**Kick-off: pneumatic two-jaw parallel gripper for robot wrists**

We supply automation components to builders of assembly and machine-tending cells. They bolt a gripper to a robot, add their own fingers and ship it in their machines. They need a strong, compact unit for parts up to 8.2 kg, held by friction alone. Expect 1,500 a year. Works cost should stay under €450, air fittings and switches included.

**Performance**
- Travel of 16 mm per jaw, both jaws moving together.
- Total grip of 1,640 N at 6 bar, on outside faces or inside bores, with the work 40 mm above the finger face.
- Opening or closing within 0.15 s at 6 bar, adjustable slower in each direction.
- Filtered air, 2.5 to 8 bar.
- Each jaw must bear 4,300 N pulling it away from the robot.
- Dry factory air, IP40.

**Room and mass**
- Length 215 mm at any jaw position.
- Body 80 mm thick, 110 mm with air fittings.
- 85 mm from robot face to finger face. Air fittings may reach 50 mm back beside the wrist.
- 3.2 kg complete, without fingers.

**Fixed interfaces**
- Robot face: four points on 100 × 56 mm, for M8 from below or M6 from above, with 12 mm centring sleeves.
- Side mounting instead: two M8 bolts straight through, 100 mm apart, 27 mm above the robot face.
- Fingers: two M10 threads per jaw at 32 mm pitch, with 14 mm centring sleeves. The inner threads sit 39 mm from the middle when closed.
- Air: G1/8 ports and 6 mm tube. Some customers feed air through the adapter plate instead, by M5 ports.
- Sensing: 24 V magnetic switches for 4 mm C-slots, reporting open and closed. Customers must also be able to fit M8 inductive switches later, and set them with the fingers on.

Processes and suppliers are open.

**Design reasoning**

**Decisions**

1. **What 8.2 kg asks of the jaws.** The part weighs 80 N. With friction of 0.1, 1,640 N of total grip holds 164 N, a factor of two. Three cases size the rest: 4,300 N pulling on one jaw, 8 bar in the cylinder, and one finger touching first, when the whole piston force passes through one jaw.

2. **One upright piston with a wedge.** Two pistons lying along the jaws would each need 820 N / 0.6 MPa = 1,367 mm², a 42 mm bore, before friction. Under a 31 mm jaw, with 6 mm of floor and 6 mm of wall, that already takes the full 85 mm. An upright piston can spread across the body, and one wedge keeps both jaws in step.

3. **An oval cylinder.** With friction of 0.09 at the greased faces, and a reserve for seals and tilting jaws, I count on 0.70 N of grip per newton at the piston, so I need about 2,340 N. A round bore in an 80 mm body with 6 mm walls is 68 mm. Less a 20 mm rod, it gives 1,990 N and about 1,400 N of grip: too little. An oval of 83 × 60 mm has 3,893 mm² on the rod side and gives 2,336 N at 6 bar, in a body only 72 mm thick. The side-mounting holes limit its length; 4.25 mm of wall remains at each end.

4. **A slope of 16 in 19.** The wedge faces lie 40.1° from the piston axis. At 45°, with the same friction, the grip would fall by 16%, to about 1,380 N. At 35° the piston stroke grows by 3.9 mm, in the cylinder and again in the jaw channel, and takes the height to the limit.

5. **Hooks that push and pull.** A plain wedge with return springs would grip well one way only. Two T-shaped hooks, 21 mm wide on 11 mm webs, run in slanted slots in the jaws. Opening uses the full piston area and has 8% more force. The pulling faces overlap by at least 7.5 mm of height, at full opening. There they bear about 1,640 N / 84 mm² = 20 MPa at 6 bar, or 52 MPa at 8 bar if one jaw takes the whole piston force, so wedge and jaws are case-hardened 16MnCr5.

6. **The guide is cut into the housing.** Screwed-in steel rails would add ground pieces, screws and alignment, which works against the cost aim. Three ribs a side, with 15° flanks, slide directly in hard-anodised 7075-T6. At 4,300 N the mean flank pressure is 4,300 / (6 × 3.7 × 79) = 2.5 MPa. The finger sits 14.5 mm off the guide's middle, which raises it to about 5 MPa at the outer end. One groove a side of the same depth would carry three times that. Each jaw is 79 mm long and ends flush with the 192 mm body when open, so it stays guided over its full length.

7. **The rod takes the lopsided load.** If one finger touches first, the rod sees up to about 2,500 N sideways at 6 bar. The roof under the wedge's pocket is only 4 mm thick, so a 32 mm boss hangs 10 mm below it and makes a 14 mm guide. At full opening the cone at the rod's end leaves 8.2 mm of its two lands in contact. They bear 2,500 / (20 × 8.2) = 15 MPa on average; I estimate up to 60 MPa at the upper edge, because the hooks work above the guide. The boss dips into the hollow piston, costs no height, and is the opening stop.

8. **A cover that may flex.** The cylinder is closed from below by a 6.8 mm cover on four M5 screws. At 8 bar each carries 3,366 / 4 = 842 N. An O-ring round the cover's spigot seals against the cylinder wall, so a little lift does not open it. The cover's floor is 3.3 mm thick and sees 0.8 × 54² / (2 × 3.3²) = 107 MPa as a clamped strip, and more where an air groove thins it, so its corner has a 1.5 mm radius.

9. **Air without outside pipes.** Port A feeds the opening side through the cover; port B feeds the closing side at the roof. Both passages also end in plugged M5 ports in the cover. Opening in 0.15 s takes 80 cm³ at 7 bar absolute, or 3.7 litres of free air a second, through drilled holes of 3 mm and more. A plain needle at each port would slow both strokes at once. So each port has a bought one-way banjo valve, which lets air in freely and throttles only what leaves: the one at A sets the closing speed, the one at B the opening speed. The valves' arms point back along the wrist, each with an in-line filter and a 6 mm push-in fitting.

10. **Two ways to sense.** C-slots lie 1.7 mm from the cylinder, and a magnet in the piston works the switches. Their cables leave through a notch in the cover. For inductive switches, each jaw carries a steel cam with 20 mm of adjustment, set from the jaw's end. Moulded brackets hold the switches.

**Making 1,500 a year**
- Housing: milled from block, grooves broached, hard-anodised, seal faces polished. This avoids a casting tool and pores under the seals.
- Jaws: one design used twice; milled, hardened, then ground to match their housing.
- Wedge: head milled, rod turned, hardened, ground.
- Piston (6061-T6) and cover (7075-T6): milled and anodised.
- Top plate: laser-cut 304 sheet.
- Cams: sawn bar. Their screws: turned.
- Brackets: moulded PA6-GF30, two per gripper.
- Centring sleeves: turned and ground 100Cr6.
- Label: die-cut PET foil.
- Bought: seals, magnets, screws, plugs, air fittings, switches with cables.

**Assembly**
1. Fit the rod seal; grease guide and bore.
2. Run each cam onto its screw, put both into the jaw and add the locking screw.
3. Slide in the jaws from both ends.
4. Lower the wedge from above; its hooks draw the jaws in.
5. Fit the rod-end seal and the piston with its ring and magnets. Two flats stop the oval piston turning while its M8 screw is tightened.
6. Fit the channel seals, cover and plugs. Unevenly spaced screws allow one position only.
7. Add top plate, brackets, sleeves and label, then valves and switches.

For service, first support any work in the jaws and vent both sides of the cylinder; once the check valve is added, its manual vent must be opened for this. The piston then comes out from below with its seal, after the four cover screws and its own M8 screw, with the gripper off the robot.

**Check against the brief**
- Travel: met, 16 mm per jaw.
- Grip of 1,640 N both ways, and so 8.2 kg: to be tested; it rests on the friction estimate, and 0.70 × 2,336 = 1,635 N leaves nothing over. If it falls short, the wedge angle must shrink toward 35°. At 2.5 bar about 683 N of grip holds only 68 N, so an 80 N part would slip; whether lighter parts will do there must be asked of the buyer.
- 0.15 s, and running at 2.5 bar: to be tested. Speed adjustment: met; closing empties only port A and opening only port B, and each valve throttles only the air that leaves its port, so each needle sets one direction.
- 8 bar: not shown. The cover's 107 MPa leaves out its unrounded air groove, the 1.7 mm walls at the C-slots and the blow of the closing piston. These must be worked out against the fatigue strength of anodised 7075-T6 before release; endurance to be tested.
- 4,300 N per jaw: about 5 MPa on the flanks; to be proof-loaded.
- Length: met, 192 mm of 215 at both ends of travel.
- Thickness: met, 72 mm of 80, or 100 mm of 110 with the present fittings.
- Height: met, 77 mm of 85; the present fittings reach 45 mm of 50 back.
- Mass: 2.76 kg of 3.2 estimated, without the check valve; to be weighed.
- IP40: gaps toward the wedge are 0.5 mm at most; to be tested.
- Inductive switches: to be tested; the cam passes 1.1 mm from the switch's face and is only 5 mm long. A usual flush M8 switch is sure only to 0.81 × 1.5 = 1.2 mm, on a target 8 mm square, so a switch of longer range or a longer cam has to be settled first.
- Robot, side, finger, air and C-slot interfaces: met. Upright and side holes cross, so only one mounting is used at a time. One finger sleeve is fitted; the customer adds the others. An adapter that feeds the M5 ports brings its own O-rings, and its air must pass through the same kind of one-way flow valves, and through a check valve like the one still to be added, as it bypasses the G1/8 ports.
- €450: not costed; this must be done before release, check valve included. The guide cut into the housing, the shared jaw design and the absence of casting tools serve it.
- Loss of air: missed; nothing holds the work if the air fails, and up to 8.2 kg drops. Before release, a double pilot-operated check valve with a manual vent must be added to trap the pressure on whichever side grips. Its place and its tubes have to be worked out, as the present fittings leave only 5 mm of the room behind them, and how long the grip lasts has to be tried. The model doesn't have this valve yet.

Trade-offs I accept:
- The stops are metal on metal, without cushioning.
- Each jaw floats about 0.1 mm at its hook until air loads it.
- Jaws are matched to their housing, so they are not loose spares.
- The cover thins to 2.6 mm under its air groove; this stays open until the fatigue sum is done.
- An outer finger bolt that reaches more than 19 mm below the finger face can hit the cam.

design.py (build123d, millimetres) builds the pieces and their assembly, and ends with product, the parts list, where each made piece names the folder of its shop programs. Its other words: bodies: what moves as one, the first standing still; joins: how the copies of a body hold; joints: a tree, each at 0 in the pose drawn; stops: copies that meet at the end of a range; loops: pins that close a linkage; cables: drawn only; order: each copy with the way it comes from, and how far; show: about six seconds of the product at work; stands: false if it is held, hung or bolted down; mounted: what a wall, door or bench holds; along: threaded on before the wire is fixed; part_of: the larger machine; yearly: how many are made in a year; spec: the ratings, loads, sizes and flows of such a product; drives: what moves each axis; tools: tool points with their payload. Part 1 of 2:

FILE: design.py
"""Pneumatic two-jaw parallel gripper, size 160: oval piston, wedge hook and multi-tooth guide.

The gripper's own axes: X is jaw travel, the front is at -Y, Z runs from the robot face to the jaws.
"""
from math import atan, cos, degrees, pi, radians, sin, sqrt, tan

from build123d import *


# Strokes
JAW_STROKE = 16
PISTON_STROKE = 19
SLOPE = JAW_STROKE / PISTON_STROKE
WEDGE_ANGLE = degrees(atan(SLOPE))
OPENING = 3  # how far each jaw stands from closed
LIFT = OPENING / SLOPE

# Housing, outside
BODY_L, BODY_W, BODY_H = 192, 72, 76
BLOCK_L, BLOCK_H = 125, 31
TOP_CHAMFER = 8
CORNER_L = 13  # the upright corners are bevelled CORNER_L x TOP_CHAMFER
NOTCH_L, NOTCH_H = 85.2, 7  # between the feet, for the base cover
PAD_T, PAD_R = 6, 5.5  # the pads that carry the sensor brackets
LEAD_IN, EDGE, TAP_LEAD = 0.5, 0.3, 0.2  # chamfers of bores, of seats and edges, and of tapped holes
SEAL_LEAD, SEAL_LEAD_ANGLE = 2, 20  # the cones that gather the seals, in the cylinder's mouth and on the rod
SEAL_FLARE = SEAL_LEAD * tan(radians(SEAL_LEAD_ANGLE))
STATIC_CORD = 1.5  # of the O-rings that stand still

# Multi-tooth guide
FLOOR_Z = 46
CHANNEL_W, GUIDE_W = 26, 37
RIBS, RIB_PITCH, FIRST_RIB = 3, 6.5, 4
RIB_ROOT, FLANK_ANGLE = 4.9, 15
FLANK_PLAY, SIDE_PLAY = 0.02, 0.03  # at each ground face; the hard coat takes 0.012 of it, and each jaw is ground to match its housing
ROOT_PLAY, TIP_PLAY = 0.15, 0.2
RIB_HEIGHTS = [FIRST_RIB + i * RIB_PITCH for i in range(RIBS)]
RELIEF_X, RELIEF_W, RELIEF_DEPTH, RELIEF_R = 80, 10, 1.5, 4.5  # in the floor's ends only: further in, the jaws shut the way to the wedge
POCKET_L, POCKET_W, POCKET_R, POCKET_Z = 66, 23, 4.5, 44  # the wedge dips in here when closed

# Cylinder
BORE_L, BORE_W, ROOF_Z = 83, 60, 40
STRAIGHT = BORE_L - BORE_W  # of the cylinder's oval, and of those that follow it
ROD_D, ROD_PLAY = 20, 0.05
BOSS_D, BOSS_Z = 32, 30  # stops the piston, and makes the rod's guide so long that it bears one jaw's force alone
ROD_CORD, ROD_GROOVE_D, ROD_GROOVE_W, ROD_GROOVE_Z = 2.5, 24.1, 3.3, 37  # for an O-ring 20 x 2.5

# Robot face: 100 x 56, M8 from below or M6 from above, seats for 12 mm centring sleeves
MOUNT_X, MOUNT_Y = 50, 28
MOUNT_THREAD, MOUNT_THREAD_DEPTH, MOUNT_HOLE = 8, 19, 6.8
MOUNT_BORE, MOUNT_BORE_Z = 11, 40
MOUNT_SEAT, MOUNT_SEAT_DEPTH = 12, 3.5
CROSS_Z, CROSS_BORE = 27, 14  # side mounting with M8
CROSS_HOLE, CROSS_BORE_DEPTH = 8.5, 18

# Air: main ports G1/8 (ISO 228), hose-free ports and purge port M5
G18, G18_PITCH, G18_CORE = 9.728, 0.907, 8.8
PORT_X, PORT_Z = 37, 16
PORT_THREAD, PORT_DEPTH = 8, 11.5
DUCT_D, DUCT_Y = 4, -25  # upright channel behind each port
DUCT_RING, DUCT_RECESS = 5, 1.1  # an O-ring seals each channel to the cover
INLET_D, INLET_H, INLET_DEPTH = 20, 2.5, 5.5  # relief at the roof that joins channel B to the cylinder
PLUG_D, PLUG_L, PLUG_SUNK = 5, 3, 0.2
PURGE_Z = FLOOR_Z + RIB_HEIGHTS[1]
PURGE_THREAD, PURGE_DEPTH, PURGE_HOLE = 6, 9, 1.5  # leads into the middle groove

# C-slots for 4 mm magnetic switches
SLOT_X, SLOT_D, SLOT_MOUTH, SLOT_Y, SLOT_END = 3, 4.2, 3.2, -33.8, 51.5
SENSOR_D, SENSOR_L, SENSOR_RIB = 4, 22, 3
SENSOR_Z = (22, 0)  # cable ends of the switches for "open" and "closed"
SENSOR_LIFT = sqrt(SLOT_D**2 - SLOT_MOUTH**2) / 2 - sqrt(SENSOR_D**2 - SLOT_MOUTH**2) / 2  # jacked against the slot's lips
GRUB_D, GRUB_L, GRUB_AT, LAMP_AT = 2, 4, 19.5, 14.5
CABLE_D = 2.1

# Label
LABEL_L, LABEL_W, LABEL_T, LABEL_X, LABEL_Z = 45, 12, 0.3, 40.5, 56.5
LABEL_GAP, LABEL_DEPTH = 0.25, 0.4

# Top plate
PLATE_L, PLATE_W, PLATE_T, PLATE_R = 56, 46, 2.5, 5
PLATE_Z, PLATE_GAP = 73.8, 0.2  # its top lies 0.7 under the finger faces, so fingers pass over it
PLATE_SCREWS = [(sx * 22, sy * 17.5) for sx in (1, -1) for sy in (1, -1)]
PLATE_SCREW, PLATE_SCREW_L, PLATE_HOLE, PLATE_THREAD, PLATE_DRILL = 3, 8, 3.4, 7, 8
PLATE_SINK = 2.24 * PLATE_SCREW  # ISO 10642

# Base cover: it seats on metal, and an oval spigot with an O-ring enters the cylinder
COVER_L, COVER_Z = 85, 0.2
COVER_T = NOTCH_H - COVER_Z
SPIGOT_H, SPIGOT_PLAY = 5.2, 0.08
COVER_RING, COVER_GROOVE_DEPTH, COVER_GROOVE_W, COVER_GROOVE_Z = 70, 1.15, 2, 3.2  # depth from the cylinder's wall, height from the joint
RECESS_W, RECESS_DEPTH, RECESS_R = 54, 3.5, 1.5  # the floor flexes with each stroke, so its corner is round
AIRWAY_D, AIRWAY_Z, AIRWAY_DIP = 3, 4.9, 8  # drilled from the recess to channel A, under the spigot and clear of its far side
UNDERWAY_W, UNDERWAY_DEPTH = 5, 4.2  # leads the air on under the closed piston
CABLE_NOTCH_W, CABLE_NOTCH_DEPTH, CABLE_NOTCH_R = 16, 4.3, 3.5
COVER_SCREWS = [(s * x, y) for x, y in ((28, -30), (32, 30)) for s in (1, -1)]  # the back pair stands wider, so the cover fits one way only
COVER_SCREW, COVER_SCREW_L, COVER_HOLE, COVER_BORE, COVER_BORE_DEPTH = 5, 16, 5.5, 10, 3
COVER_THREAD, COVER_DRILL = 13.5, 15.5

# Piston
PISTON_H, PISTON_PLAY = 16, 0.2
PISTON_Z = COVER_Z + COVER_T - RECESS_DEPTH  # its underside when closed
SKIRT_H, SKIRT_STEP, SKIRT_CHAMFER = 9, 4, 1  # dips into the cover's spigot, clear of its round corner
QUAD_CORD, QUAD_DEPTH, QUAD_W, QUAD_Z = 3.53, 3.1, 4.2, 12.5  # depth from the cylinder's wall; the ring is stretched by 3%
HOLLOW_L, HOLLOW_W = 60, 38
WEB_T = BOSS_Z - PISTON_STROKE - PISTON_Z
ROD_SEAT, ROD_SEAT_R = 1.8, 2
PISTON_SCREW, PISTON_SCREW_L, PISTON_HOLE, HEAD_SUNK = 8, 20, 8.4, 0.2
PISTON_SINK = 2.24 * PISTON_SCREW + 2 * HEAD_SUNK  # ISO 10642
MAGNET_D, MAGNET_H, MAGNET_POCKET, MAGNET_Y = 5, 5, 5.1, 23
MAGNETS = [(0, -MAGNET_Y), (0, MAGNET_Y)]  # one faces the switches, whichever way round the piston goes in

# Wedge hook; its faces are placed by their distance from the axis at the head's top
WEDGE_W, WEDGE_H, WEDGE_L, NECK_W, NECK_R = 21, 10, 60, 11, 0.5
CORE_X, PULL_X, PUSH_X = 6, 15, 23
WEDGE_Z = POCKET_Z + 0.5  # the head's underside when closed
ROD_L = WEDGE_Z - (PISTON_Z + WEB_T - ROD_SEAT)
TENON_D, TENON_FLATS, TENON_L, TENON_PLAY = 18.5, 15, 2, 0.08  # centres and clocks the piston, and passes the rod seal untouched
ROD_THREAD, ROD_DRILL = 17, 21
END_RING, END_RECESS = 9, 1.15  # an O-ring in the rod's end shuts the way along the piston screw
UNDERCUT_D, UNDERCUT_W = 19, 1.5  # lets the grinding wheel run out under the head; fully round, as the hooks bend it both ways
HOOK_PLAY, HOOK_SIDE, NECK_SIDE, LIP_PLAY = 0.04, 0.25, 0.7, 0.5

# Base jaw: X from the gripper's middle when closed, Z from the channel's floor
JAW_IN, JAW_STEP, JAW_OUT = 1, 30, 80
JAW_UNDER, JAW_LOW, JAW_H = 0.2, 27.5, 31
JAW_W, JAW_CORE, JAW_SPAN = CHANNEL_W - 2 * SIDE_PLAY, CHANNEL_W - 2 * ROOT_PLAY, GUIDE_W - 2 * TIP_PLAY
RUN_OUT = 2.5  # width of the grooves' roots, where the grinding wheel runs out
CHEEK_Z = RIB_HEIGHTS[-1] + (RIB_PITCH + RUN_OUT) / 2  # above this, ground cheeks hold the jaw sideways
RIB_LEAD = 3  # the ribs' inner ends are bevelled
FINGER_X, FINGER_PITCH = 39, 32  # finger face: 2 x M10 with seats for 14 mm centring sleeves
FINGER_THREAD, FINGER_DEPTH, FINGER_DRILL = 10, 15.5, 18
FINGER_SEAT, FINGER_SEAT_DEPTH = 14, 4.5

# Switch cam: a nut that the groove's roof keeps from turning; it runs 20 mm between the groove's end and its screw's head
CAM_SLOT_X, CAM_SLOT_W, CAM_SLOT_H, CAM_SLOT_R = 51, 16, 11.8, 4.5
CAM_L, CAM_W, CAM_H, CAM_Z = 5, 15, 11, 6
CAM_SETTINGS = (54.5, 73)  # inner faces: jaw A's marks "open" and jaw B's "closed"
# The adjusting screw is hollow, and the locking screw lies in it: eased it is the axle, tight it clamps. Both are worked from the jaw's end
CAM_SCREW, CAM_PITCH, CAM_SCREW_L, CAM_LEAD = 8, 1, JAW_OUT - CAM_SLOT_X, 0.75
CAM_HEAD_D, CAM_HEAD_H, THREAD_RELIEF_D, THREAD_RELIEF_W = 10, 1.5, 6.6, 1.5
CAM_THREAD = CAM_SCREW_L - CAM_HEAD_H - THREAD_RELIEF_W
DRIVER_SLOT_W, DRIVER_SLOT_DEPTH = 1.2, 1
LOCK_SCREW, LOCK_SCREW_L, LOCK_HOLE, LOCK_BORE, LOCK_GRIP = 2.5, 12, 2.7, 4.8, 6
LOCK_THREAD, LOCK_DRILL = 7, 8.5

# Centring sleeves: outside, bore, length
FINGER_SLEEVE = (FINGER_SEAT, 10.4, 8.5)
MOUNT_SLEEVE = (MOUNT_SEAT, 8.4, 6.5)
SLEEVE_PLAY = 0.01  # h6 in seats of H7, here and in the adapter or finger

# Bracket for an M8 inductive switch: Z stands out from its pad, X runs along the switch
BRACKET_T, BRACKET_W, BRACKET_H, BRACKET_R, BRACKET_BLEND, BRACKET_DRAFT = 12, 22, 15, 1.2, 0.7, 1
BRACKET_X, BRACKET_Z = BLOCK_L / 2 + PAD_T, BLOCK_H - BRACKET_H / 2
SLIT = 1
SWITCH_BORE, SWITCH_HOLE = 8.1, 8.5
SWITCH_WINDOW, SWITCH_LIP = 6.5, 0.6  # the switch stops on this lip of the floor, 1.1 from the cam
SWITCH_X = BRACKET_X + BRACKET_T / 2
BRACKET_SCREWS = [(0, -7.5), (3.5, 7.5), (-3.5, 7.5)]  # two hold it; the first closes the slit on the switch, and is only snug while none is fitted
BRACKET_SCREW, BRACKET_SCREW_L, BRACKET_HOLE, BRACKET_BORE, BRACKET_BORE_DEPTH = 2.5, 16, 2.8, 4.9, 2.6
BRACKET_THREAD, BRACKET_DRILL = 7.5, 9
BRACKET_CORES = [(4.8, -7), (-4.8, -7)]  # keep the ears' walls even
BRACKET_CORE_L, BRACKET_CORE_W, BRACKET_CORE_DEPTH = 4.4, 2, 3.5

# One-way banjo flow valve and its fittings, all G1/8; the seals inside these bought parts, the valve's check lip among them, are not drawn
WASHER_D, WASHER_BORE, WASHER_T = 14, 9.8, 1
BANJO_D, BANJO_H, ARM_D, ARM_L, ARM_Z = 16.5, 18, 14, 20, 9.5
BANJO_W, BANJO_R = 15.5, 1.5  # its squared side, from which the arm stands out
STUD_HEX, STUD_HEX_H, STUD_COLLAR, STUD_COLLAR_H = 14, 5, 9, 3
STUD_FLANGE, STUD_FLANGE_H = 16, 1
STUD_SEAT = BANJO_H + 2 * WASHER_T
STUD_TOP = STUD_SEAT + STUD_HEX_H + STUD_COLLAR_H
MALE_L, FEMALE_L, PASSAGE = 6.5, 7.5, 4.5
NEEDLE_D = 5.5
NEEDLE_Z, ORIFICE, ORIFICE_Z = 14, 3, 7
NIPPLE_HEX, NIPPLE_H = 14, 4.5
FILTER_HEX, FILTER_D, FILTER_L = 13, 14, 22.5
FITTING_HEX, FITTING_H, COLLAR_D, COLLAR_H, TUBE_D = 12, 7.5, 9.5, 3, 6
SWIVELS, STUD_TURNS, NEEDLE_TURNS = (6, 1), (0, 15), (85, -20)  # how the banjos, studs and needles of A and B are set

# Cable ends
TAG_L, TAG_W, TAG_T, TAG_OFFSET = 18, 10, 4.5, 2.5
M8_D, M8_L = 9.6, 32  # moulded M8 plug, IEC 61076-2-104

TAP_DRILL = {2: 1.6, 2.5: 2.05, 3: 2.5, 5: 4.2, 8: 6.8, 10: 8.5, G18: G18_CORE}
PITCH = {2: 0.4, 2.5: 0.45, 3: 0.5, 5: 0.8, 8: 1.25, 10: 1.5, G18: G18_PITCH}
DRILL_POINT = tan(radians(20))  # 140 degree drills
ON, UNDER = (Align.CENTER, Align.CENTER, Align.MIN), (Align.CENTER, Align.CENTER, Align.MAX)

MOUNTS = [(sx * MOUNT_X, sy * MOUNT_Y) for sx in (1, -1) for sy in (1, -1)]
DUCTS = [(PORT_X, DUCT_Y), (-PORT_X, DUCT_Y)]
DUCT_ENDS = (PORT_Z, ROOF_Z - 0.5)
FRONT = Plane.XZ.offset(BODY_W / 2)
BACK = Plane((0, BODY_W / 2, 0), x_dir=(-1, 0, 0), z_dir=(0, 1, 0))
PADS = [Plane((s * BRACKET_X, 0, BRACKET_Z), x_dir=(0, 0, 1), z_dir=(s, 0, 0)) for s in (1, -1)]


def turned(profile):
    """A solid of revolution about Z through (radius, z) points."""
    with BuildPart(mode=Mode.PRIVATE) as solid:
        with BuildSketch(Plane.XZ):
            Polygon(*profile, align=None)
        revolve(axis=Axis.Z)
    return solid.part


def bore(*steps, lead=LEAD_IN, point=False):
    """A stepped hole down from z = 0 through (diameter, depth) steps, with a lead-in and a drill's point."""
    profile, top = [(0, 0), (steps[0][0] / 2 + lead, 0)], lead
    for d, depth in steps:
        profile += [(d / 2, -top), (d / 2, -depth)]
        top = depth
    profile.append((0, -top - point * DRILL_POINT * steps[-1][0] / 2))
    return turned(list(dict.fromkeys(profile)))


def tapped(d, thread, drill, lead=TAP_LEAD):
    """A blind tapped hole down from z = 0."""
    return bore((d, thread), (TAP_DRILL[d], drill), lead=lead, point=True)


def below(x, y, z):
    """A place on a face that looks down."""
    return Location((x, y, z), (180, 0, 0))


def rib_half(y, play=0):
    """Half the thickness of a guide rib at the distance y from the middle."""
    return RIB_ROOT / 2 - (y - CHANNEL_W / 2) * tan(radians(FLANK_ANGLE)) - play / cos(radians(FLANK_ANGLE))


def guide_section(flank, bottom, above):
    """The multi-tooth section as (y, z) points from the channel's floor; flank is half a rib, from its root to its tip, and above is the side over the ribs."""
    side = [(flank[0][0], bottom)]
    for z in RIB_HEIGHTS:
        side += [(y, z - half) for y, half in flank] + [(y, z + half) for y, half in reversed(flank)]
    side += above
    return side + [(-y, z) for y, z in reversed(side)]


def channel_section():
    return guide_section([(y, rib_half(y)) for y in (CHANNEL_W / 2, GUIDE_W / 2)], 0, [(CHANNEL_W / 2, BODY_H - FLOOR_Z)])


def jaw_flank():
    """Half a rib of the jaw: straight along the wheel's run-out, then tapered."""
    half = (RIB_PITCH - RUN_OUT) / 2
    knee = CHANNEL_W / 2 + (rib_half(CHANNEL_W / 2, FLANK_PLAY) - half) / tan(radians(FLANK_ANGLE))
    return [(JAW_CORE / 2, half), (knee, half), (JAW_SPAN / 2, rib_half(JAW_SPAN / 2, FLANK_PLAY))]


def slanted(x0, x1, top):
    """A band between two wedge faces that pass through x0 and x1 at the height top, as (x, z) points."""
    return [(x + SLOPE * (top - z), z) for x, z in ((x0, -10), (x1, -10), (x1, 40), (x0, 40))]


def inlet(depth):
    """The middle of the relief at the roof when it reaches so deep into the wall toward channel B."""
    centre = Vector(-STRAIGHT / 2, 0, ROOF_Z)
    return centre + (Vector(*DUCTS[1], ROOF_Z) - centre).normalized() * ((BORE_W - INLET_D) / 2 + depth)


def make_housing():
    with BuildPart() as housing:
        # Guide block with bevelled corners and chamfered top edges
        with BuildSketch(Plane.XY.offset(BLOCK_H)):
            half = [(BODY_L / 2 - CORNER_L, -BODY_W / 2), (BODY_L / 2, TOP_CHAMFER - BODY_W / 2)]
            half += [(x, -y) for x, y in reversed(half)]
            Polygon(*half, *[(-x, -y) for x, y in half], align=None)
        extrude(amount=BODY_H - BLOCK_H)
        with BuildSketch(Plane.YZ):
            with Locations((BODY_W / 2, BODY_H), (-BODY_W / 2, BODY_H)):
                RegularPolygon(TOP_CHAMFER, 4)
        extrude(amount=BODY_L, both=True, mode=Mode.SUBTRACT)

        # Cylinder block with a sloping pad at each end
        with BuildSketch() as plan:
            Rectangle(BLOCK_L, BODY_W)
            Rectangle(2 * BRACKET_X, BRACKET_W)
            fillet([v for v in plan.vertices() if abs(v.X) < BRACKET_X - 1 and abs(v.Y) < BRACKET_W], PAD_R)
        extrude(amount=BLOCK_H)
        with BuildSketch(Plane.XZ):
            foot = BLOCK_H - BRACKET_H
            Polygon((BLOCK_L / 2, 0), (BRACKET_X, 0), (BRACKET_X, foot), (BLOCK_L / 2, foot - PAD_T), align=None)
            mirror(about=Plane.YZ)
        extrude(amount=BODY_W, both=True, mode=Mode.SUBTRACT)
        Box(NOTCH_L, BODY_W, NOTCH_H, align=ON, mode=Mode.SUBTRACT)

        # Guide channel, floor reliefs, wedge pocket and the top plate's seat
        with BuildSketch(Plane.YZ):
            with Locations((0, FLOOR_Z)):
                Polygon(*channel_section(), align=None)
        extrude(amount=BODY_L, both=True, mode=Mode.SUBTRACT)
        with BuildSketch(Plane.XY.offset(FLOOR_Z)):
            with Locations((BODY_L / 2, 0), (-BODY_L / 2, 0)):
                RectangleRounded(BODY_L - 2 * RELIEF_X, RELIEF_W, RELIEF_R)
        extrude(amount=-RELIEF_DEPTH, mode=Mode.SUBTRACT)
        with BuildSketch(Plane.XY.offset(POCKET_Z)):
            RectangleRounded(POCKET_L, POCKET_W, POCKET_R)
        extrude(amount=FLOOR_Z - POCKET_Z, mode=Mode.SUBTRACT)
        with BuildSketch(Plane.XY.offset(PLATE_Z)):
            RectangleRounded(PLATE_L + 2 * PLATE_GAP, PLATE_W + 2 * PLATE_GAP, PLATE_R + PLATE_GAP)
        extrude(amount=PLATE_T, mode=Mode.SUBTRACT)
        with Locations(*[(x, y, PLATE_Z) for x, y in PLATE_SCREWS]):
            add(tapped(PLATE_SCREW, PLATE_THREAD, PLATE_DRILL), mode=Mode.SUBTRACT)

        # Oval cylinder with its lead-in, rod boss, rod bore and seal groove
        with BuildSketch(Plane.XY.offset(NOTCH_H)):
            SlotOverall(BORE_L, BORE_W)
        extrude(amount=ROOF_Z - NOTCH_H, mode=Mode.SUBTRACT)
        with BuildSketch(Plane.XY.offset(NOTCH_H)):
            SlotOverall(BORE_L + 2 * SEAL_FLARE, BORE_W + 2 * SEAL_FLARE)
        extrude(amount=SEAL_LEAD, taper=SEAL_LEAD_ANGLE, mode=Mode.SUBTRACT)
        with Locations((0, 0, BOSS_Z)):
            Cylinder(BOSS_D / 2, ROOF_Z - BOSS_Z, align=ON)
        with Locations((0, 0, POCKET_Z)):
            add(bore((ROD_D, POCKET_Z - BOSS_Z), lead=EDGE), mode=Mode.SUBTRACT)
        with Locations((0, 0, ROD_GROOVE_Z)):
            Cylinder(ROD_GROOVE_D / 2, ROD_GROOVE_W, mode=Mode.SUBTRACT)
        with Locations(*[below(x, y, NOTCH_H) for x, y in COVER_SCREWS]):
            add(tapped(COVER_SCREW, COVER_THREAD, COVER_DRILL), mode=Mode.SUBTRACT)

        # Air: A leads down to the cover, B up to the roof
        with Locations(FRONT):
            with Locations((PORT_X, PORT_Z), (-PORT_X, PORT_Z)):
                add(tapped(G18, PORT_THREAD, PORT_DEPTH), mode=Mode.SUBTRACT)
            with Locations((0, PURGE_Z)):
                add(tapped(PLUG_D, PURGE_THREAD, PURGE_DEPTH), mode=Mode.SUBTRACT)
                Cylinder(PURGE_HOLE / 2, BODY_W / 2, align=UNDER, mode=Mode.SUBTRACT)
        for (x, y), end in zip(DUCTS, DUCT_ENDS):
            with Locations(below(x, y, NOTCH_H)):
                add(bore((DUCT_RING + 2 * STATIC_CORD, DUCT_RECESS), (DUCT_D, end - NOTCH_H), lead=0, point=True), mode=Mode.SUBTRACT)
        with Locations(inlet(INLET_DEPTH)):
            Cylinder(INLET_D / 2, INLET_H, align=UNDER, mode=Mode.SUBTRACT)

        # Mounting holes: upright, and across from front to back
        with Locations(*[below(x, y, 0) for x, y in MOUNTS]):
            add(bore((MOUNT_SEAT, MOUNT_SEAT_DEPTH), (MOUNT_THREAD, MOUNT_THREAD_DEPTH), (MOUNT_HOLE, BODY_H), lead=EDGE), mode=Mode.SUBTRACT)
        with Locations(*[(x, y, MOUNT_BORE_Z) for x, y in MOUNTS]):
            Cylinder(MOUNT_BORE / 2, BODY_H, align=ON, mode=Mode.SUBTRACT)
        for face, step in ((FRONT, (CROSS_BORE, CROSS_BORE_DEPTH)), (BACK, (MOUNT_SEAT, MOUNT_SEAT_DEPTH))):
            with Locations(face * Pos(MOUNT_X, CROSS_Z), face * Pos(-MOUNT_X, CROSS_Z)):
                add(bore(step, (CROSS_HOLE, BODY_W / 2), lead=EDGE), mode=Mode.SUBTRACT)

        # Sensor slots, label recess, bracket threads and the holes that the inductive switches look through
        with Locations(below(SLOT_X, SLOT_Y, NOTCH_H), below(-SLOT_X, SLOT_Y, NOTCH_H)):
            add(bore((SLOT_D, SLOT_END - NOTCH_H), lead=0, point=True), mode=Mode.SUBTRACT)
        with BuildSketch(FRONT):
            with Locations((SLOT_X, SLOT_END / 2), (-SLOT_X, SLOT_END / 2)):
                SlotCenterToCenter(SLOT_END, SLOT_MOUTH, rotation=90)
        extrude(amount=-(BODY_W / 2 + SLOT_Y), mode=Mode.SUBTRACT)
        with BuildSketch(FRONT):
            with Locations((LABEL_X, LABEL_Z)):
                SlotOverall(LABEL_L + 2 * LABEL_GAP, LABEL_W + 2 * LABEL_GAP)
        extrude(amount=-LABEL_DEPTH, mode=Mode.SUBTRACT)
        with Locations(*bracket_screws(0)):
            add(tapped(BRACKET_SCREW, BRACKET_THREAD, BRACKET_DRILL), mode=Mode.SUBTRACT)
        with Locations(below(SWITCH_X, 0, BLOCK_H), below(-SWITCH_X, 0, BLOCK_H)):
            add(bore((SWITCH_HOLE, FLOOR_Z - SWITCH_LIP - BLOCK_H), (SWITCH_WINDOW, FLOOR_Z - BLOCK_H), lead=0), mode=Mode.SUBTRACT)
    return housing.part


def bracket_places():
    """Both brackets on their pads, each with its slit to the front."""
    return [PADS[0].location * Rot(0, 0, 180), PADS[1].location]


def bracket_screws(height):
    return [place * Pos(x, y, height) for place in bracket_places() for x, y in BRACKET_SCREWS]


def make_base_jaw():
    top = WEDGE_Z + WEDGE_H - FLOOR_Z  # the wedge's top when closed
    play = HOOK_PLAY / cos(radians(WEDGE_ANGLE))
    with BuildPart() as jaw:
        # Ribbed body, stepped down where it passes under the top plate
        with BuildSketch(Plane.YZ.offset(JAW_IN)):
            Polygon(*guide_section(jaw_flank(), JAW_UNDER, [(JAW_CORE / 2, CHEEK_Z), (JAW_W / 2, CHEEK_Z), (JAW_W / 2, JAW_H)]), align=None)
        extrude(amount=JAW_OUT - JAW_IN)
        with Locations((0, 0, JAW_LOW)):
            Box(2 * JAW_STEP, JAW_SPAN, JAW_H, align=ON, mode=Mode.SUBTRACT)
        chamfer(jaw.faces().sort_by(Axis.Z)[-1].edges(), EDGE)
        with BuildSketch():
            Polygon((JAW_IN, JAW_CORE / 2), (JAW_IN + RIB_LEAD, JAW_SPAN / 2), (JAW_IN, JAW_SPAN / 2), align=None)
            mirror(about=Plane.XZ)
        extrude(amount=JAW_H, mode=Mode.SUBTRACT)

        # Slanted T-slot: room for the wedge's core, the gap between the lips, and the hook's track
        for x0, x1, width in (
            (-JAW_STEP, CORE_X + LIP_PLAY, WEDGE_W + 2 * HOOK_SIDE),
            (CORE_X, PULL_X, NECK_W + 2 * NECK_SIDE),
            (PULL_X - play, PUSH_X + play, WEDGE_W + 2 * HOOK_SIDE),
        ):
            with BuildSketch(Plane.XZ):
                Polygon(*slanted(x0, x1, top), align=None)
            extrude(amount=width / 2, both=True, mode=Mode.SUBTRACT)

        # Groove for the switch cam, and the thread of its locking screw
        with BuildSketch():
            with Locations((CAM_SLOT_X, 0)):
                RectangleRounded(JAW_OUT, CAM_SLOT_W, CAM_SLOT_R, align=(Align.MIN, Align.CENTER))
        extrude(amount=CAM_SLOT_H, mode=Mode.SUBTRACT)
        with Locations(Location((CAM_SLOT_X, 0, CAM_Z), (0, 90, 0))):
            add(tapped(LOCK_SCREW, LOCK_THREAD, LOCK_DRILL), mode=Mode.SUBTRACT)

        # Finger holes: the inner one is blind, the outer one runs into the groove
        seat = (FINGER_SEAT, FINGER_SEAT_DEPTH)
        with Locations((FINGER_X, 0, JAW_H)):
            add(bore(seat, (FINGER_THREAD, FINGER_DEPTH), (TAP_DRILL[FINGER_THREAD], FINGER_DRILL), lead=EDGE), mode=Mode.SUBTRACT)
        with Locations((FINGER_X + FINGER_PITCH, 0, JAW_H)):
            add(bore(seat, (FINGER_THREAD, JAW_H - CAM_SLOT_H), lead=EDGE), mode=Mode.SUBTRACT)
    return jaw.part


def wedge_outline():
    """The head seen from the front, as (x, z) points; the hooks' tips are blunted."""
    tip = WEDGE_H - (WEDGE_L / 2 - PUSH_X) / SLOPE
    half = [(WEDGE_L / 2, 0), (WEDGE_L / 2, tip), (PUSH_X, WEDGE_H)]
    return half + [(-x, z) for x, z in reversed(half)]


def rod_outline():
    """Tenon, lead-in cone and running face as (radius, z) points."""
    r, tenon = (ROD_D - ROD_PLAY) / 2, TENON_D / 2
    return [(tenon, EDGE - ROD_L), (tenon, TENON_L - ROD_L), (r, TENON_L + SEAL_LEAD - ROD_L), (r, -UNDERCUT_W / 2)]


def make_wedge_hook():
    with BuildPart() as wedge:
        with BuildSketch(Plane.XZ):
            Polygon(*wedge_outline(), align=None)
        extrude(amount=WEDGE_W / 2, both=True)
        # Four slanted grooves take the jaws' lips and leave the hooks on their webs
        for side in (1, -1):
            with BuildSketch(Plane.XZ.offset(side * NECK_W / 2)):
                low = SLOPE * WEDGE_H
                Polygon((CORE_X + low, 0), (PULL_X + low, 0), (PULL_X, WEDGE_H), (CORE_X, WEDGE_H), align=None)
                mirror(about=Plane.YZ)
            extrude(amount=side * WEDGE_W, mode=Mode.SUBTRACT)
        fillet([e for e in wedge.edges() if abs(abs(e.center().Y) - NECK_W / 2) < 0.01 and e.length > WEDGE_H], NECK_R)
        # Piston rod with its undercut, the tenon's two flats, and the screw's thread
        with BuildSketch(Plane.XZ):
            Polygon((0, 0), (0, -ROD_L), (TENON_D / 2 - EDGE, -ROD_L), *rod_outline(), ((UNDERCUT_D + UNDERCUT_W) / 2, 0), align=None)
            with Locations(((UNDERCUT_D + UNDERCUT_W) / 2, -UNDERCUT_W / 2)):
                Circle(UNDERCUT_W / 2, mode=Mode.SUBTRACT)
        revolve(axis=Axis.Z)
        with BuildSketch(Plane.XY.offset(-ROD_L)):
            Circle(ROD_D)
            Rectangle(ROD_D, TENON_FLATS, mode=Mode.SUBTRACT)
        extrude(amount=TENON_L, mode=Mode.SUBTRACT)
        with Locations(below(0, 0, -ROD_L)):
            add(bore((END_RING + 2 * STATIC_CORD, END_RECESS), (PISTON_SCREW, ROD_THREAD), (TAP_DRILL[PISTON_SCREW], ROD_DRILL), lead=0, point=True), mode=Mode.SUBTRACT)
    return wedge.part


def make_piston():
    with BuildPart() as piston:
        with BuildSketch(Plane.XY.offset(SKIRT_H)):
            SlotOverall(BORE_L - 2 * PISTON_PLAY, BORE_W - 2 * PISTON_PLAY)
        extrude(amount=PISTON_H - SKIRT_H)
        chamfer(piston.faces().sort_by(Axis.Z)[-1].edges(), LEAD_IN)
        with BuildSketch():
            SlotOverall(BORE_L - 2 * SKIRT_STEP, BORE_W - 2 * SKIRT_STEP)
        extrude(amount=SKIRT_H)
        chamfer(piston.faces().sort_by(Axis.Z)[0].edges(), SKIRT_CHAMFER)
        # Groove for the quad ring
        with BuildSketch(Plane.XY.offset(QUAD_Z)):
            SlotOverall(BORE_L, BORE_W)
            SlotOverall(BORE_L - 2 * QUAD_DEPTH, BORE_W - 2 * QUAD_DEPTH, mode=Mode.SUBTRACT)
        extrude(amount=QUAD_W / 2, both=True, mode=Mode.SUBTRACT)
        # Hollow for the rod boss, the tenon's seat with relieved corners, the screw's countersink and the magnets' pockets
        with BuildSketch(Plane.XY.offset(WEB_T)):
            SlotOverall(HOLLOW_L, HOLLOW_W)
        extrude(amount=PISTON_H, mode=Mode.SUBTRACT)
        with BuildSketch(Plane.XY.offset(WEB_T)):
            Circle((TENON_D + TENON_PLAY) / 2)
            Rectangle(ROD_D, TENON_FLATS - 2 * ROD_SEAT_R, mode=Mode.INTERSECT)
            RectangleRounded(TENON_FLATS + TENON_PLAY, TENON_FLATS + TENON_PLAY, ROD_SEAT_R)
        extrude(amount=-ROD_SEAT, mode=Mode.SUBTRACT)
        with Locations(below(0, 0, 0)):
            CounterSinkHole(PISTON_HOLE / 2, PISTON_SINK / 2, WEB_T, counter_sink_angle=90)
        with Locations(*[(x, y, PISTON_H) for x, y in MAGNETS]):
            add(bore((MAGNET_POCKET, MAGNET_H), lead=EDGE), mode=Mode.SUBTRACT)
    return piston.part


def airway():
    """The way from the recess to channel A: the middle of the oval's end, the direction outward, and the drilled hole's mouth and depth."""
    centre = Vector(STRAIGHT / 2, 0)
    span = Vector(*DUCTS[0]) - centre
    out = span.normalized()
    along = out * cos(radians(AIRWAY_DIP)) - Vector(0, 0, sin(radians(AIRWAY_DIP)))
    wall = centre + out * RECESS_W / 2 + Vector(0, 0, AIRWAY_Z)
    return centre, out, Plane(wall - along, z_dir=-along), span.length - RECESS_W / 2


def make_base_cover():
    centre, out, mouth, depth = airway()
    joint = Plane.XY.offset(COVER_T)
    with BuildPart() as cover:
        with BuildSketch():
            Rectangle(COVER_L, BODY_W)
            with Locations((0, -BODY_W / 2)):
                RectangleRounded(CABLE_NOTCH_W, 2 * CABLE_NOTCH_DEPTH, CABLE_NOTCH_R, mode=Mode.SUBTRACT)
        extrude(amount=COVER_T)
        chamfer(cover.faces().sort_by(Axis.Z)[-1].edges(), EDGE)
        # Spigot with its lead-in and the O-ring's groove
        with BuildSketch(joint):
            SlotOverall(BORE_L - 2 * SPIGOT_PLAY, BORE_W - 2 * SPIGOT_PLAY)
        extrude(amount=SPIGOT_H)
        chamfer(cover.faces().sort_by(Axis.Z)[-1].edges(), EDGE)
        with BuildSketch(joint.offset(COVER_GROOVE_Z)):
            SlotOverall(BORE_L, BORE_W)
            SlotOverall(BORE_L - 2 * COVER_GROOVE_DEPTH, BORE_W - 2 * COVER_GROOVE_DEPTH, mode=Mode.SUBTRACT)
        extrude(amount=COVER_GROOVE_W / 2, both=True, mode=Mode.SUBTRACT)
        # Recess for the piston's skirt, and the air's way from channel A
        with BuildSketch(joint.offset(-RECESS_DEPTH)):
            SlotOverall(STRAIGHT + RECESS_W, RECESS_W)
        extrude(amount=RECESS_DEPTH + SPIGOT_H, mode=Mode.SUBTRACT)
        fillet(cover.edges(Select.LAST).group_by(Axis.Z)[0], RECESS_R)
        with BuildSketch(joint.offset(-UNDERWAY_DEPTH)):
            SlotCenterPoint(centre + out * (RECESS_W - UNDERWAY_W) / 4, centre, UNDERWAY_W)
        extrude(amount=UNDERWAY_DEPTH, mode=Mode.SUBTRACT)
        with Locations(mouth):
            add(bore((AIRWAY_D, depth), lead=0, point=True), mode=Mode.SUBTRACT)
        # Screw holes; at the back their counterbores run out of the edge as notches
        with Locations(*[below(x, y, 0) for x, y in COVER_SCREWS]):
            CounterBoreHole(COVER_HOLE / 2, COVER_BORE / 2, COVER_BORE_DEPTH, COVER_T)
        with Locations(*[(x, y, 0) for x, y in COVER_SCREWS if y > 0]):
            Box(COVER_BORE, COVER_BORE, COVER_BORE_DEPTH, align=(Align.CENTER, Align.MIN, Align.MIN), mode=Mode.SUBTRACT)
        with Locations(*[below(x, y, 0) for x, y in DUCTS]):
            add(bore((PLUG_D, COVER_T), lead=TAP_LEAD), mode=Mode.SUBTRACT)  # hose-free ports
    return cover.part


def make_top_plate():
    with BuildPart() as plate:
        with BuildSketch():
            RectangleRounded(PLATE_L, PLATE_W, PLATE_R)
        extrude(amount=PLATE_T)
        with Locations(*[(x, y, PLATE_T) for x, y in PLATE_SCREWS]):
            CounterSinkHole(PLATE_HOLE / 2, PLATE_SINK / 2, counter_sink_angle=90)
    return plate.part


def make_label():
    with BuildPart() as label:
        with BuildSketch():
            SlotOverall(LABEL_L, LABEL_W)
        extrude(amount=LABEL_T)
    return label.part


def make_switch_cam():
    with BuildPart() as cam:
        Box(CAM_H, CAM_W, CAM_L, align=ON)
        Hole(CAM_SCREW / 2)
    return cam.part


def make_cam_adjusting_screw():
    """Z runs from the end that bears on the jaw to the slotted head."""
    r, head, neck = CAM_SCREW / 2, CAM_HEAD_D / 2, CAM_SCREW_L - CAM_HEAD_H
    with BuildPart() as screw:
        add(turned([
            (0, 0), (r - CAM_LEAD, 0), (r, CAM_LEAD), (r, CAM_THREAD), (THREAD_RELIEF_D / 2, CAM_THREAD), (THREAD_RELIEF_D / 2, neck),
            (head, neck), (head, CAM_SCREW_L - EDGE), (head - EDGE, CAM_SCREW_L), (0, CAM_SCREW_L),
        ]))
        with Locations((0, 0, CAM_SCREW_L)):
            add(bore((LOCK_BORE, CAM_SCREW_L - LOCK_GRIP), (LOCK_HOLE, CAM_SCREW_L), lead=EDGE), mode=Mode.SUBTRACT)
            Box(CAM_HEAD_D, DRIVER_SLOT_W, DRIVER_SLOT_DEPTH, align=UNDER, mode=Mode.SUBTRACT)
    return screw.part


def sleeve(d, hole, length):
    with BuildPart() as ring:
        Cylinder((d - SLEEVE_PLAY) / 2, length, align=ON)
        chamfer(ring.edges().filter_by(GeomType.CIRCLE), LEAD_IN)
        Cylinder(hole / 2, length, align=ON, mode=Mode.SUBTRACT)
    return ring.part


def make_finger_sleeve():
    return sleeve(*FINGER_SLEEVE)


def make_mounting_sleeve():
    return sleeve(*MOUNT_SLEEVE)


def bracket_block():
    with BuildPart(mode=Mode.PRIVATE) as block:
        with BuildSketch():
            RectangleRounded(BRACKET_H, BRACKET_W, BRACKET_R)
        extrude(amount=BRACKET_T, taper=BRACKET_DRAFT)
        fillet(block.faces().sort_by(Axis.Z)[-1].edges(), BRACKET_BLEND)
    return block.part


def bracket_holes(outer):
    """Screw holes and coring as the pins of one mould half form them; the pins meet in the middle."""
    start = Plane.XY.offset(BRACKET_T) if outer else Plane.XY
    inward = -1 if outer else 1
    flare = BRACKET_T / 2 * tan(radians(BRACKET_DRAFT))
    with BuildPart(mode=Mode.PRIVATE) as holes:
        with BuildSketch(start):
            with Locations(*BRACKET_SCREWS):
                Circle(BRACKET_HOLE / 2 + flare)
        extrude(amount=BRACKET_T / 2, dir=(0, 0, inward), taper=BRACKET_DRAFT)
        with BuildSketch(start):
            with Locations(*BRACKET_CORES):
                SlotOverall(BRACKET_CORE_L, BRACKET_CORE_W, rotation=90)
        extrude(amount=BRACKET_CORE_DEPTH, dir=(0, 0, inward), taper=BRACKET_DRAFT)
        if outer:
            with Locations(*[(x, y, BRACKET_T) for x, y in BRACKET_SCREWS]):
                Cylinder(BRACKET_BORE / 2, BRACKET_BORE_DEPTH, align=UNDER)
    return holes.part


def bracket_clamp(length):
    """The switch's bore and the slit that opens it to the front."""
    with BuildPart(mode=Mode.PRIVATE) as room:
        with BuildSketch(Plane.YZ):
            with Locations((0, BRACKET_T / 2)):
                Circle(SWITCH_BORE / 2)
                Rectangle(BRACKET_W / 2 + 2, SLIT, align=(Align.MAX, Align.CENTER))
        extrude(amount=length / 2, both=True)
    return room.part


def make_sensor_bracket():
    with BuildPart() as bracket:
        add(bracket_block())
        add([bracket_holes(outer=True), bracket_holes(outer=False)], mode=Mode.SUBTRACT)
        add(bracket_clamp(BRACKET_H + 2), mode=Mode.SUBTRACT)
    return bracket.part


# Bought parts
def socket_screw(profile, key, depth):
    """A screw through (radius, z) points from its tip up, with a hexagon socket in its top."""
    top = profile[-1][1]
    with BuildPart() as screw:
        add(turned([(0, profile[0][1]), *profile, (0, top)]))
        with BuildSketch(Plane.XY.offset(top)):
            RegularPolygon(key / 2, 6, major_radius=False)
        extrude(amount=-depth, mode=Mode.SUBTRACT)
    return screw.part


def tip(d, length):
    return [(0.38 * d, -length), (d / 2, 0.12 * d - length)]


def cap_screw(d, length, head, key):  # ISO 4762
    return socket_screw([*tip(d, length), (d / 2, 0), (head / 2, 0), (head / 2, 0.9 * d), (0.45 * head, d)], key, 0.55 * d)


def countersunk_screw(d, length, key):  # ISO 10642
    return socket_screw([*tip(d, length), (d / 2, -0.62 * d), (1.12 * d, 0)], key, 0.44 * d)


def set_screw(d, length, key):  # ISO 4026
    return socket_screw([*tip(d, length), (d / 2, 0)], key, 0.39 * length)


def make_piston_screw():
    return countersunk_screw(PISTON_SCREW, PISTON_SCREW_L, 5)


def make_plate_screw():
    return countersunk_screw(PLATE_SCREW, PLATE_SCREW_L, 2)


def make_cover_screw():  # ISO 7380
    return socket_screw([*tip(COVER_SCREW, COVER_SCREW_L), (COVER_SCREW / 2, 0), (4.75, 0), (4.75, 0.4), (4.3, 1.1), (3.3, 2.1), (1.9, 2.75)], 3, 1.9)


def make_bracket_screw():
    return cap_screw(BRACKET_SCREW, BRACKET_SCREW_L, 4.5, 2)


def make_cam_locking_screw():
    return cap_screw(LOCK_SCREW, LOCK_SCREW_L, 4.5, 2)


def make_port_plug():
    return set_screw(PLUG_D, PLUG_L, 2.5)


def make_sensor_screw():
    return set_screw(GRUB_D, GRUB_L, 0.9)


def make_magnet():
    with BuildPart() as magnet:
        Cylinder(MAGNET_D / 2, MAGNET_H, align=ON)
        chamfer(magnet.edges().filter_by(GeomType.CIRCLE), 0.15)
    return magnet.part


def o_ring(hole, cord):
    with BuildPart() as seal:
        Torus((hole + cord) / 2, cord / 2)
    return seal.part


def make_rod_seal():
    return o_ring(ROD_D, ROD_CORD)


def make_rod_end_seal():
    return o_ring(END_RING, STATIC_CORD)


def make_channel_seal():
    return o_ring(DUCT_RING, STATIC_CORD)


def make_cover_seal():
    """An O-ring, stretched round the cover's oval spigot."""
    with BuildPart() as ring:
        with BuildSketch(Plane.YZ.offset(STRAIGHT / 2)) as section:
            with Locations(((BORE_W - COVER_GROOVE_DEPTH) / 2, 0)):
                Circle(STATIC_CORD / 2)
        extrude(amount=-STRAIGHT)
        revolve(section.sketch, Axis((STRAIGHT / 2, 0, 0), (0, 0, -1)), 180)
        add(ring.part.rotate(Axis.Z, 180))
    return ring.part


def make_quad_ring():
    """A four-lipped ring, stretched round the oval piston."""
    lip, middle = QUAD_CORD / 5, BORE_W / 2 - QUAD_DEPTH / 2
    reach = QUAD_CORD / 2 - lip
    with BuildPart() as ring:
        with BuildSketch(Plane.YZ.offset(STRAIGHT / 2)) as section:
            with Locations((middle, 0)):
                Rectangle(QUAD_CORD - lip, QUAD_CORD - lip)
                with GridLocations(2 * reach, 2 * reach, 2, 2):
                    Circle(lip)
        extrude(amount=-STRAIGHT)
        revolve(section.sketch, Axis((STRAIGHT / 2, 0, 0), (0, 0, -1)), 180)
        add(ring.part.rotate(Axis.Z, 180))
    return ring.part


def hexagon(flats, z, height):
    """A hexagon with turned corners."""
    r, c = flats / sqrt(3), flats * 0.045
    with BuildPart(mode=Mode.PRIVATE) as nut:
        with BuildSketch(Plane.XY.offset(z)):
            RegularPolygon(flats / 2, 6, major_radius=False)
        extrude(amount=height)
        edge = flats / 2 - 0.1
        add(turned([(0, z), (edge, z), (r + 0.1, z + c), (r + 0.1, z + height - c), (edge, z + height), (0, z + height)]), mode=Mode.INTERSECT)
    return nut.part


def male_end(length=MALE_L):
    """A G1/8 stub down from z = 0."""
    return turned([(0, 0), (0, -length), (G18 / 2 - 0.5, -length), (G18 / 2, 0.5 - length), (G18 / 2, 0)])


def make_sealing_washer():
    with BuildPart() as washer:
        Cylinder(WASHER_D / 2, WASHER_T, align=ON)
        Cylinder(WASHER_BORE / 2, WASHER_T, align=ON, mode=Mode.SUBTRACT)
    return washer.part


def make_valve_stud():
    r, crown = STUD_COLLAR / 2, STUD_SEAT + STUD_HEX_H
    with BuildPart() as stud:
        with Locations((0, 0, STUD_SEAT)):
            add(male_end(STUD_SEAT + MALE_L))
            Cylinder(STUD_FLANGE / 2, STUD_FLANGE_H, align=ON)
        add(hexagon(STUD_HEX, STUD_SEAT + STUD_FLANGE_H, STUD_HEX_H - STUD_FLANGE_H))
        add(turned([(0, crown), (r + 0.6, crown), (r, crown + 0.6), (r, STUD_TOP - 0.5), (r - 0.5, STUD_TOP), (0, STUD_TOP)]))
        with Locations((0, 0, STUD_TOP)):
            add(bore((NEEDLE_D, STUD_TOP - ORIFICE_Z), (ORIFICE, STUD_TOP + MALE_L), lead=EDGE), mode=Mode.SUBTRACT)
        with Locations((0, 0, WASHER_T + ARM_Z)):
            Cylinder(ORIFICE / 2, STUD_HEX, rotation=(0, 90, 0), mode=Mode.SUBTRACT)
    return stud.part


def make_valve_needle():
    top = STUD_TOP - 1
    with BuildPart() as needle:
        add(turned([(0, NEEDLE_Z - 3), (0.5, NEEDLE_Z - 3), (1.8, NEEDLE_Z), (NEEDLE_D / 2, NEEDLE_Z), (NEEDLE_D / 2, top - 0.3), (NEEDLE_D / 2 - 0.3, top), (0, top)]))
        with Locations((0, 0, top)):
            Box(NEEDLE_D, 0.8, 2.4, mode=Mode.SUBTRACT)
    return needle.part


def make_banjo_ring():
    with BuildPart() as banjo:
        with BuildSketch():
            Circle(BANJO_D / 2)
            RectangleRounded(BANJO_D / 2, BANJO_W, BANJO_R, align=(Align.MIN, Align.CENTER))
        extrude(amount=BANJO_H)
        chamfer(banjo.faces().sort_by(Axis.Z)[-1].edges(), 0.5)
        with Locations(Location((ARM_L, 0, ARM_Z), (0, 90, 0))):
            Cylinder(ARM_D / 2, ARM_L, align=UNDER)
            add(bore((G18, FEMALE_L), (PASSAGE, ARM_L), lead=TAP_LEAD), mode=Mode.SUBTRACT)
        Cylinder(WASHER_BORE / 2, BANJO_H, align=ON, mode=Mode.SUBTRACT)
        with Locations((0, 0, BANJO_H / 2)):
            Cylinder(BANJO_D / 2 - 1.5, BANJO_H - 8, mode=Mode.SUBTRACT)  # the air passes round the stud
    return banjo.part


def make_double_nipple():
    with BuildPart() as nipple:
        add(hexagon(NIPPLE_HEX, 0, NIPPLE_H))
        with Locations((0, 0, 0), below(0, 0, NIPPLE_H)):
            add(male_end())
        Hole(PASSAGE / 2)
    return nipple.part


def make_inline_filter():
    with BuildPart() as body:
        Cylinder(FILTER_D / 2, FILTER_L, align=ON)
        with BuildSketch():
            RegularPolygon(FILTER_HEX / 2, 6, major_radius=False)
        extrude(amount=FILTER_L, mode=Mode.INTERSECT)
        with Locations(below(0, 0, 0), (0, 0, FILTER_L)):
            add(bore((G18, FEMALE_L), (PASSAGE, FILTER_L / 2), lead=TAP_LEAD), mode=Mode.SUBTRACT)
    return body.part


def make_push_in_fitting():
    with BuildPart() as body:
        add(hexagon(FITTING_HEX, 0, FITTING_H))
        add(male_end())
        with Locations((0, 0, FITTING_H)):
            add(bore((TUBE_D + 2, 5), (TUBE_D + 0.2, FITTING_H + 4), (PASSAGE, FITTING_H + MALE_L), lead=0), mode=Mode.SUBTRACT)
        with Locations((0, 0, FITTING_H - 3)):
            Cylinder(TUBE_D / 2 + 1.4, 2, align=UNDER, mode=Mode.SUBTRACT)  # the collar's barb lies in here
    return body.part


def make_release_collar():
    r, neck, top = COLLAR_D / 2, TUBE_D / 2 + 1, FITTING_H + COLLAR_H
    with BuildPart() as collar:
        add(turned([(0, FITTING_H - 4), (neck, FITTING_H - 4), (neck + 0.35, FITTING_H - 3), (neck, FITTING_H - 3), (neck, FITTING_H + 1), (r, FITTING_H + 1), (r, top - 0.4), (r - 0.4, top), (0, top)]))
        Hole(TUBE_D / 2 + 0.1)
    return collar.part


def make_slot_sensor():
    """Z runs from the cable end to the tip; the rib at -Y fills the slot's mouth."""
    face = Plane.XZ.offset(BODY_W / 2 + SLOT_Y - SENSOR_LIFT)
    with BuildPart() as sensor:
        Cylinder(SENSOR_D / 2, SENSOR_L, align=ON)
        chamfer(sensor.edges().filter_by(GeomType.CIRCLE), 0.4)
        with BuildSketch(face):
            with Locations((0, SENSOR_L / 2)):
                RectangleRounded(SENSOR_RIB, SENSOR_L - 1, 0.5)
        extrude(amount=-SENSOR_D / 2)
        with Locations(face * Pos(0, GRUB_AT)):
            Hole(GRUB_D / 2)
        with Locations(face * Pos(0, LAMP_AT)):
            Hole(0.5, 0.2)  # window of the lamp
    return sensor.part


def make_cable_tag():
    with BuildPart() as tag:
        with BuildSketch():
            with Locations((TAG_OFFSET, 0)):
                SlotOverall(TAG_W, TAG_T)
            Circle(CABLE_D / 2, mode=Mode.SUBTRACT)
            with Locations((TAG_OFFSET + 1.5, 0)):
                Rectangle(TAG_W / 2, 0.8, mode=Mode.SUBTRACT)  # pocket for the written strip
        extrude(amount=TAG_L)
    return tag.part


def make_sensor_plug():
    r = M8_D / 2
    with BuildPart() as plug:
        add(turned([(0, 0), (2.2, 0), (2.8, 7), (r - 0.4, 10), (r - 0.4, 19), (r, 19), (r, 25), (4, 25), (4, M8_L), (2.8, M8_L), (2.8, 26), (0, 26)]))
        with Locations((1.7, 0, 26), (-1.7, 0, 26), (0, 1.7, 26)):  # three pins, which key it
            Cylinder(0.5, 5, align=ON)
    return plug.part


# Where things stand
POSE = Location((0, 0, BODY_L / 2), (0, -90, 0))
SENSOR_Y = SLOT_Y - SENSOR_LIFT
GRUB_Y = SLOT_Y + sqrt((SLOT_D / 2) ** 2 - (0.38 * GRUB_D) ** 2) - GRUB_L
SENSORS = [(SLOT_X, SENSOR_Z[0]), (-SLOT_X, SENSOR_Z[1])]
NIPPLE_AT = WASHER_T
FILTER_AT = NIPPLE_AT + NIPPLE_H + WASHER_T
FITTING_AT = FILTER_AT + FILTER_L + WASHER_T


def heading(angle):
    """A direction toward the robot, turned toward jaw A."""
    return Vector(sin(radians(angle)), 0, -cos(radians(angle)))


PORTS = [Plane((s * PORT_X, -BODY_W / 2, PORT_Z), x_dir=heading(a), z_dir=(0, -1, 0)).location for s, a in zip((1, -1), SWIVELS)]
ARMS = [port * Location((ARM_L, 0, WASHER_T + ARM_Z), (0, 90, 0)) for port in PORTS]
JAWS = [Rot(0, 0, a) * Pos(OPENING, 0, FLOOR_Z) for a in (0, 180)]
TAG = Plane((1, -26, -29.5), x_dir=heading(133), z_dir=heading(43))
PLUGS = [Plane((21, -28, -63), z_dir=heading(25)), Plane((43, -4, -55), z_dir=(0.1, 1, -0.1))]


def at(*point):
    """A point of the gripper in the product's frame."""
    return list((POSE * Pos(*point)).position)


def way(*direction):
    """A direction of the gripper in the product's frame."""
    return list(Vector(at(*direction)) - POSE.position)

if __name__ == "__main__":
    jaw, cam, bracket, washer = make_base_jaw(), make_switch_cam(), make_sensor_bracket(), make_sealing_washer()
    plug, plate_screw, cover_screw, bracket_screw = make_port_plug(), make_plate_screw(), make_cover_screw(), make_bracket_screw()
    piston = POSE * Pos(0, 0, PISTON_Z + LIFT)
    assembly = Compound(children=[
        POSE * make_housing(),  # Housing-1
        *[POSE * place * jaw for place in JAWS],  # Base jaw
        POSE * Pos(0, 0, WEDGE_Z + LIFT) * make_wedge_hook(),  # Wedge hook-1
        piston * make_piston(),  # Piston-1
        piston * below(0, 0, HEAD_SUNK) * make_piston_screw(),  # Piston screw-1
        piston * Pos(0, 0, WEB_T - ROD_SEAT + END_RECESS / 2) * make_rod_end_seal(),  # Rod end seal-1
        piston * Pos(0, 0, QUAD_Z) * make_quad_ring(),  # Quad ring-1
        *[piston * Pos(x, y, PISTON_H - MAGNET_H) * make_magnet() for x, y in MAGNETS],  # Magnet
        POSE * Pos(0, 0, ROD_GROOVE_Z) * make_rod_seal(),  # Rod seal-1
        POSE * Pos(0, 0, NOTCH_H + COVER_GROOVE_Z) * make_cover_seal(),  # Cover seal-1
        *[POSE * Pos(x, y, NOTCH_H + DUCT_RECESS / 2) * make_channel_seal() for x, y in DUCTS],  # Channel seal
        POSE * Pos(0, 0, COVER_Z) * make_base_cover(),  # Base cover-1
        *[POSE * below(x, y, COVER_Z + COVER_BORE_DEPTH) * cover_screw for x, y in COVER_SCREWS],  # Cover screw
        *[POSE * below(x, y, COVER_Z + PLUG_SUNK) * plug for x, y in DUCTS],  # Port plug
        POSE * FRONT.location * Pos(0, PURGE_Z, -PLUG_SUNK) * plug,  # Port plug-3
        POSE * Pos(0, 0, PLATE_Z) * make_top_plate(),  # Top plate-1
        *[POSE * Pos(x, y, PLATE_Z + PLATE_T) * plate_screw for x, y in PLATE_SCREWS],  # Plate screw
        *[POSE * place * Location((x, 0, CAM_Z), (0, 90, 0)) * cam for place, x in zip(JAWS, CAM_SETTINGS)],  # Switch cam
        *[POSE * place * Location((CAM_SLOT_X, 0, CAM_Z), (0, 90, 0)) * make_cam_adjusting_screw() for place in JAWS],  # Cam adjusting screw
        *[POSE * place * Location((CAM_SLOT_X + LOCK_GRIP, 0, CAM_Z), (0, 90, 0)) * make_cam_locking_screw() for place in JAWS],  # Cam locking screw
        POSE * JAWS[1] * Pos(FINGER_X + FINGER_PITCH, 0, JAW_H - FINGER_SEAT_DEPTH) * make_finger_sleeve(),  # Finger sleeve-1
        *[POSE * below(x, y, MOUNT_SEAT_DEPTH) * make_mounting_sleeve() for x, y in MOUNTS if y > 0],  # Mounting sleeve
        *[POSE * place * bracket for place in bracket_places()],  # Sensor bracket
        *[POSE * place * bracket_screw for place in bracket_screws(BRACKET_T - BRACKET_BORE_DEPTH)],  # Bracket screw
        POSE * FRONT.location * Pos(LABEL_X, LABEL_Z, -LABEL_DEPTH) * make_label(),  # Label-1
        *[POSE * port * Rot(0, 0, a) * make_valve_stud() for port, a in zip(PORTS, STUD_TURNS)],  # Valve stud
        *[POSE * port * Rot(0, 0, a) * make_valve_needle() for port, a in zip(PORTS, NEEDLE_TURNS)],  # Valve needle
        *[POSE * port * Pos(0, 0, WASHER_T) * make_banjo_ring() for port in PORTS],  # Banjo ring
        *[POSE * port * Pos(0, 0, z) * washer for port in PORTS for z in (0, STUD_SEAT - WASHER_T)],  # Sealing washer
        *[POSE * arm * Pos(0, 0, z - WASHER_T) * washer for arm in ARMS for z in (NIPPLE_AT, FILTER_AT, FITTING_AT)],  # Sealing washer
        *[POSE * arm * Pos(0, 0, NIPPLE_AT) * make_double_nipple() for arm in ARMS],  # Double nipple
        *[POSE * arm * Pos(0, 0, FILTER_AT) * make_inline_filter() for arm in ARMS],  # Inline filter
        *[POSE * arm * Pos(0, 0, FITTING_AT) * make_push_in_fitting() for arm in ARMS],  # Push-in fitting
        *[POSE * arm * Pos(0, 0, FITTING_AT) * make_release_collar() for arm in ARMS],  # Release collar
        *[POSE * Pos(x, SENSOR_Y, z) * make_slot_sensor() for x, z in SENSORS],  # Slot sensor
        *[POSE * Location((x, GRUB_Y, z + GRUB_AT), (90, 0, 0)) * make_sensor_screw() for x, z in SENSORS],  # Sensor screw
        POSE * TAG.location * make_cable_tag(),  # Cable tag-1
        *[POSE * place.location * make_sensor_plug() for place in PLUGS],  # Sensor plug
    ])


def thread(d, start, end, male=False, pitch=None):
    return {"male": male, "d": d, "pitch": pitch or PITCH[d], "from": list(start), "to": list(end)}


def copies(name, *numbers):
    return [f"{name}-{n}" for n in numbers]


def put(names, direction, travel, **more):
    return {"put": names, "from": way(*direction), "travel": travel, **more}


def jaw_steps(n):
    """Cam and screws go into a jaw on the bench."""
    out, inward = ((s, 0, 0) for s in ((1, -1) if n == 1 else (-1, 1)))
    return [
        {"group": f"cam {n}", "steps": [{"put": [f"Cam adjusting screw-{n}"]}, put([f"Switch cam-{n}"], inward, 35)]},
        {"group": f"jaw {n}", "steps": [{"put": [f"Base jaw-{n}"]}, put([f"@cam {n}"], out, 35), put([f"Cam locking screw-{n}"], out, 40)]},
        put([f"@jaw {n}"], out, 100),
    ]


def valve_steps(n):
    """One flow valve with its fittings, each on its washer."""
    front, arm, first = (0, -1, 0), tuple(heading(SWIVELS[n - 1])), 2 + 3 * n
    return [
        put([f"Sealing washer-{2 * n - 1}"], front, 10),
        put([f"Banjo ring-{n}"], front, 20),
        put([f"Sealing washer-{2 * n}"], front, 10),
        put([f"Valve stud-{n}", f"Valve needle-{n}"], front, 35),
        put([f"Sealing washer-{first}"], arm, 10),
        put([f"Double nipple-{n}"], arm, 15),
        put([f"Sealing washer-{first + 1}"], arm, 15),
        put([f"Inline filter-{n}"], arm, 15),
        put([f"Sealing washer-{first + 2}"], arm, 10),
        put([f"Push-in fitting-{n}", f"Release collar-{n}"], arm, 15),
    ]


BAR, MOST_BAR, STROKE_TIME = 6, 8, 0.15
CLOSING_AREA = STRAIGHT * BORE_W + pi / 4 * (BORE_W**2 - ROD_D**2)
CLOSING_FORCE = round(CLOSING_AREA * BAR / 10)
GRIP, JAW_LOAD, WORKPIECE = 1640, 4300, 8.2
HOOK_Z = FLOOR_Z + 4 + LIFT
HOOK_X = (PULL_X + PUSH_X) / 2 + SLOPE * (WEDGE_Z + WEDGE_H + LIFT - HOOK_Z)
OLIVE = "#66654d anodised aluminium"
SATIN = "#c9cac6 aluminium"
FLOW_VALVE = "banjo one-way flow control valve G1/8, throttles the exhaust, female G1/8 side port, slotted needle, 10 bar"
PUSH_IN = "short push-in pneumatic fitting G1/8, 6 mm tube, straight, 10 bar"
NEEDLE_THREAD = ((0, 0, STUD_TOP - 2), (0, 0, NEEDLE_Z + 2))
G18_STUB = thread(G18, (0, 0, 0), (0, 0, -MALE_L), male=True)
INLETS = [tuple((arm * Pos(0, 0, FITTING_AT + FITTING_H)).position) for arm in ARMS]
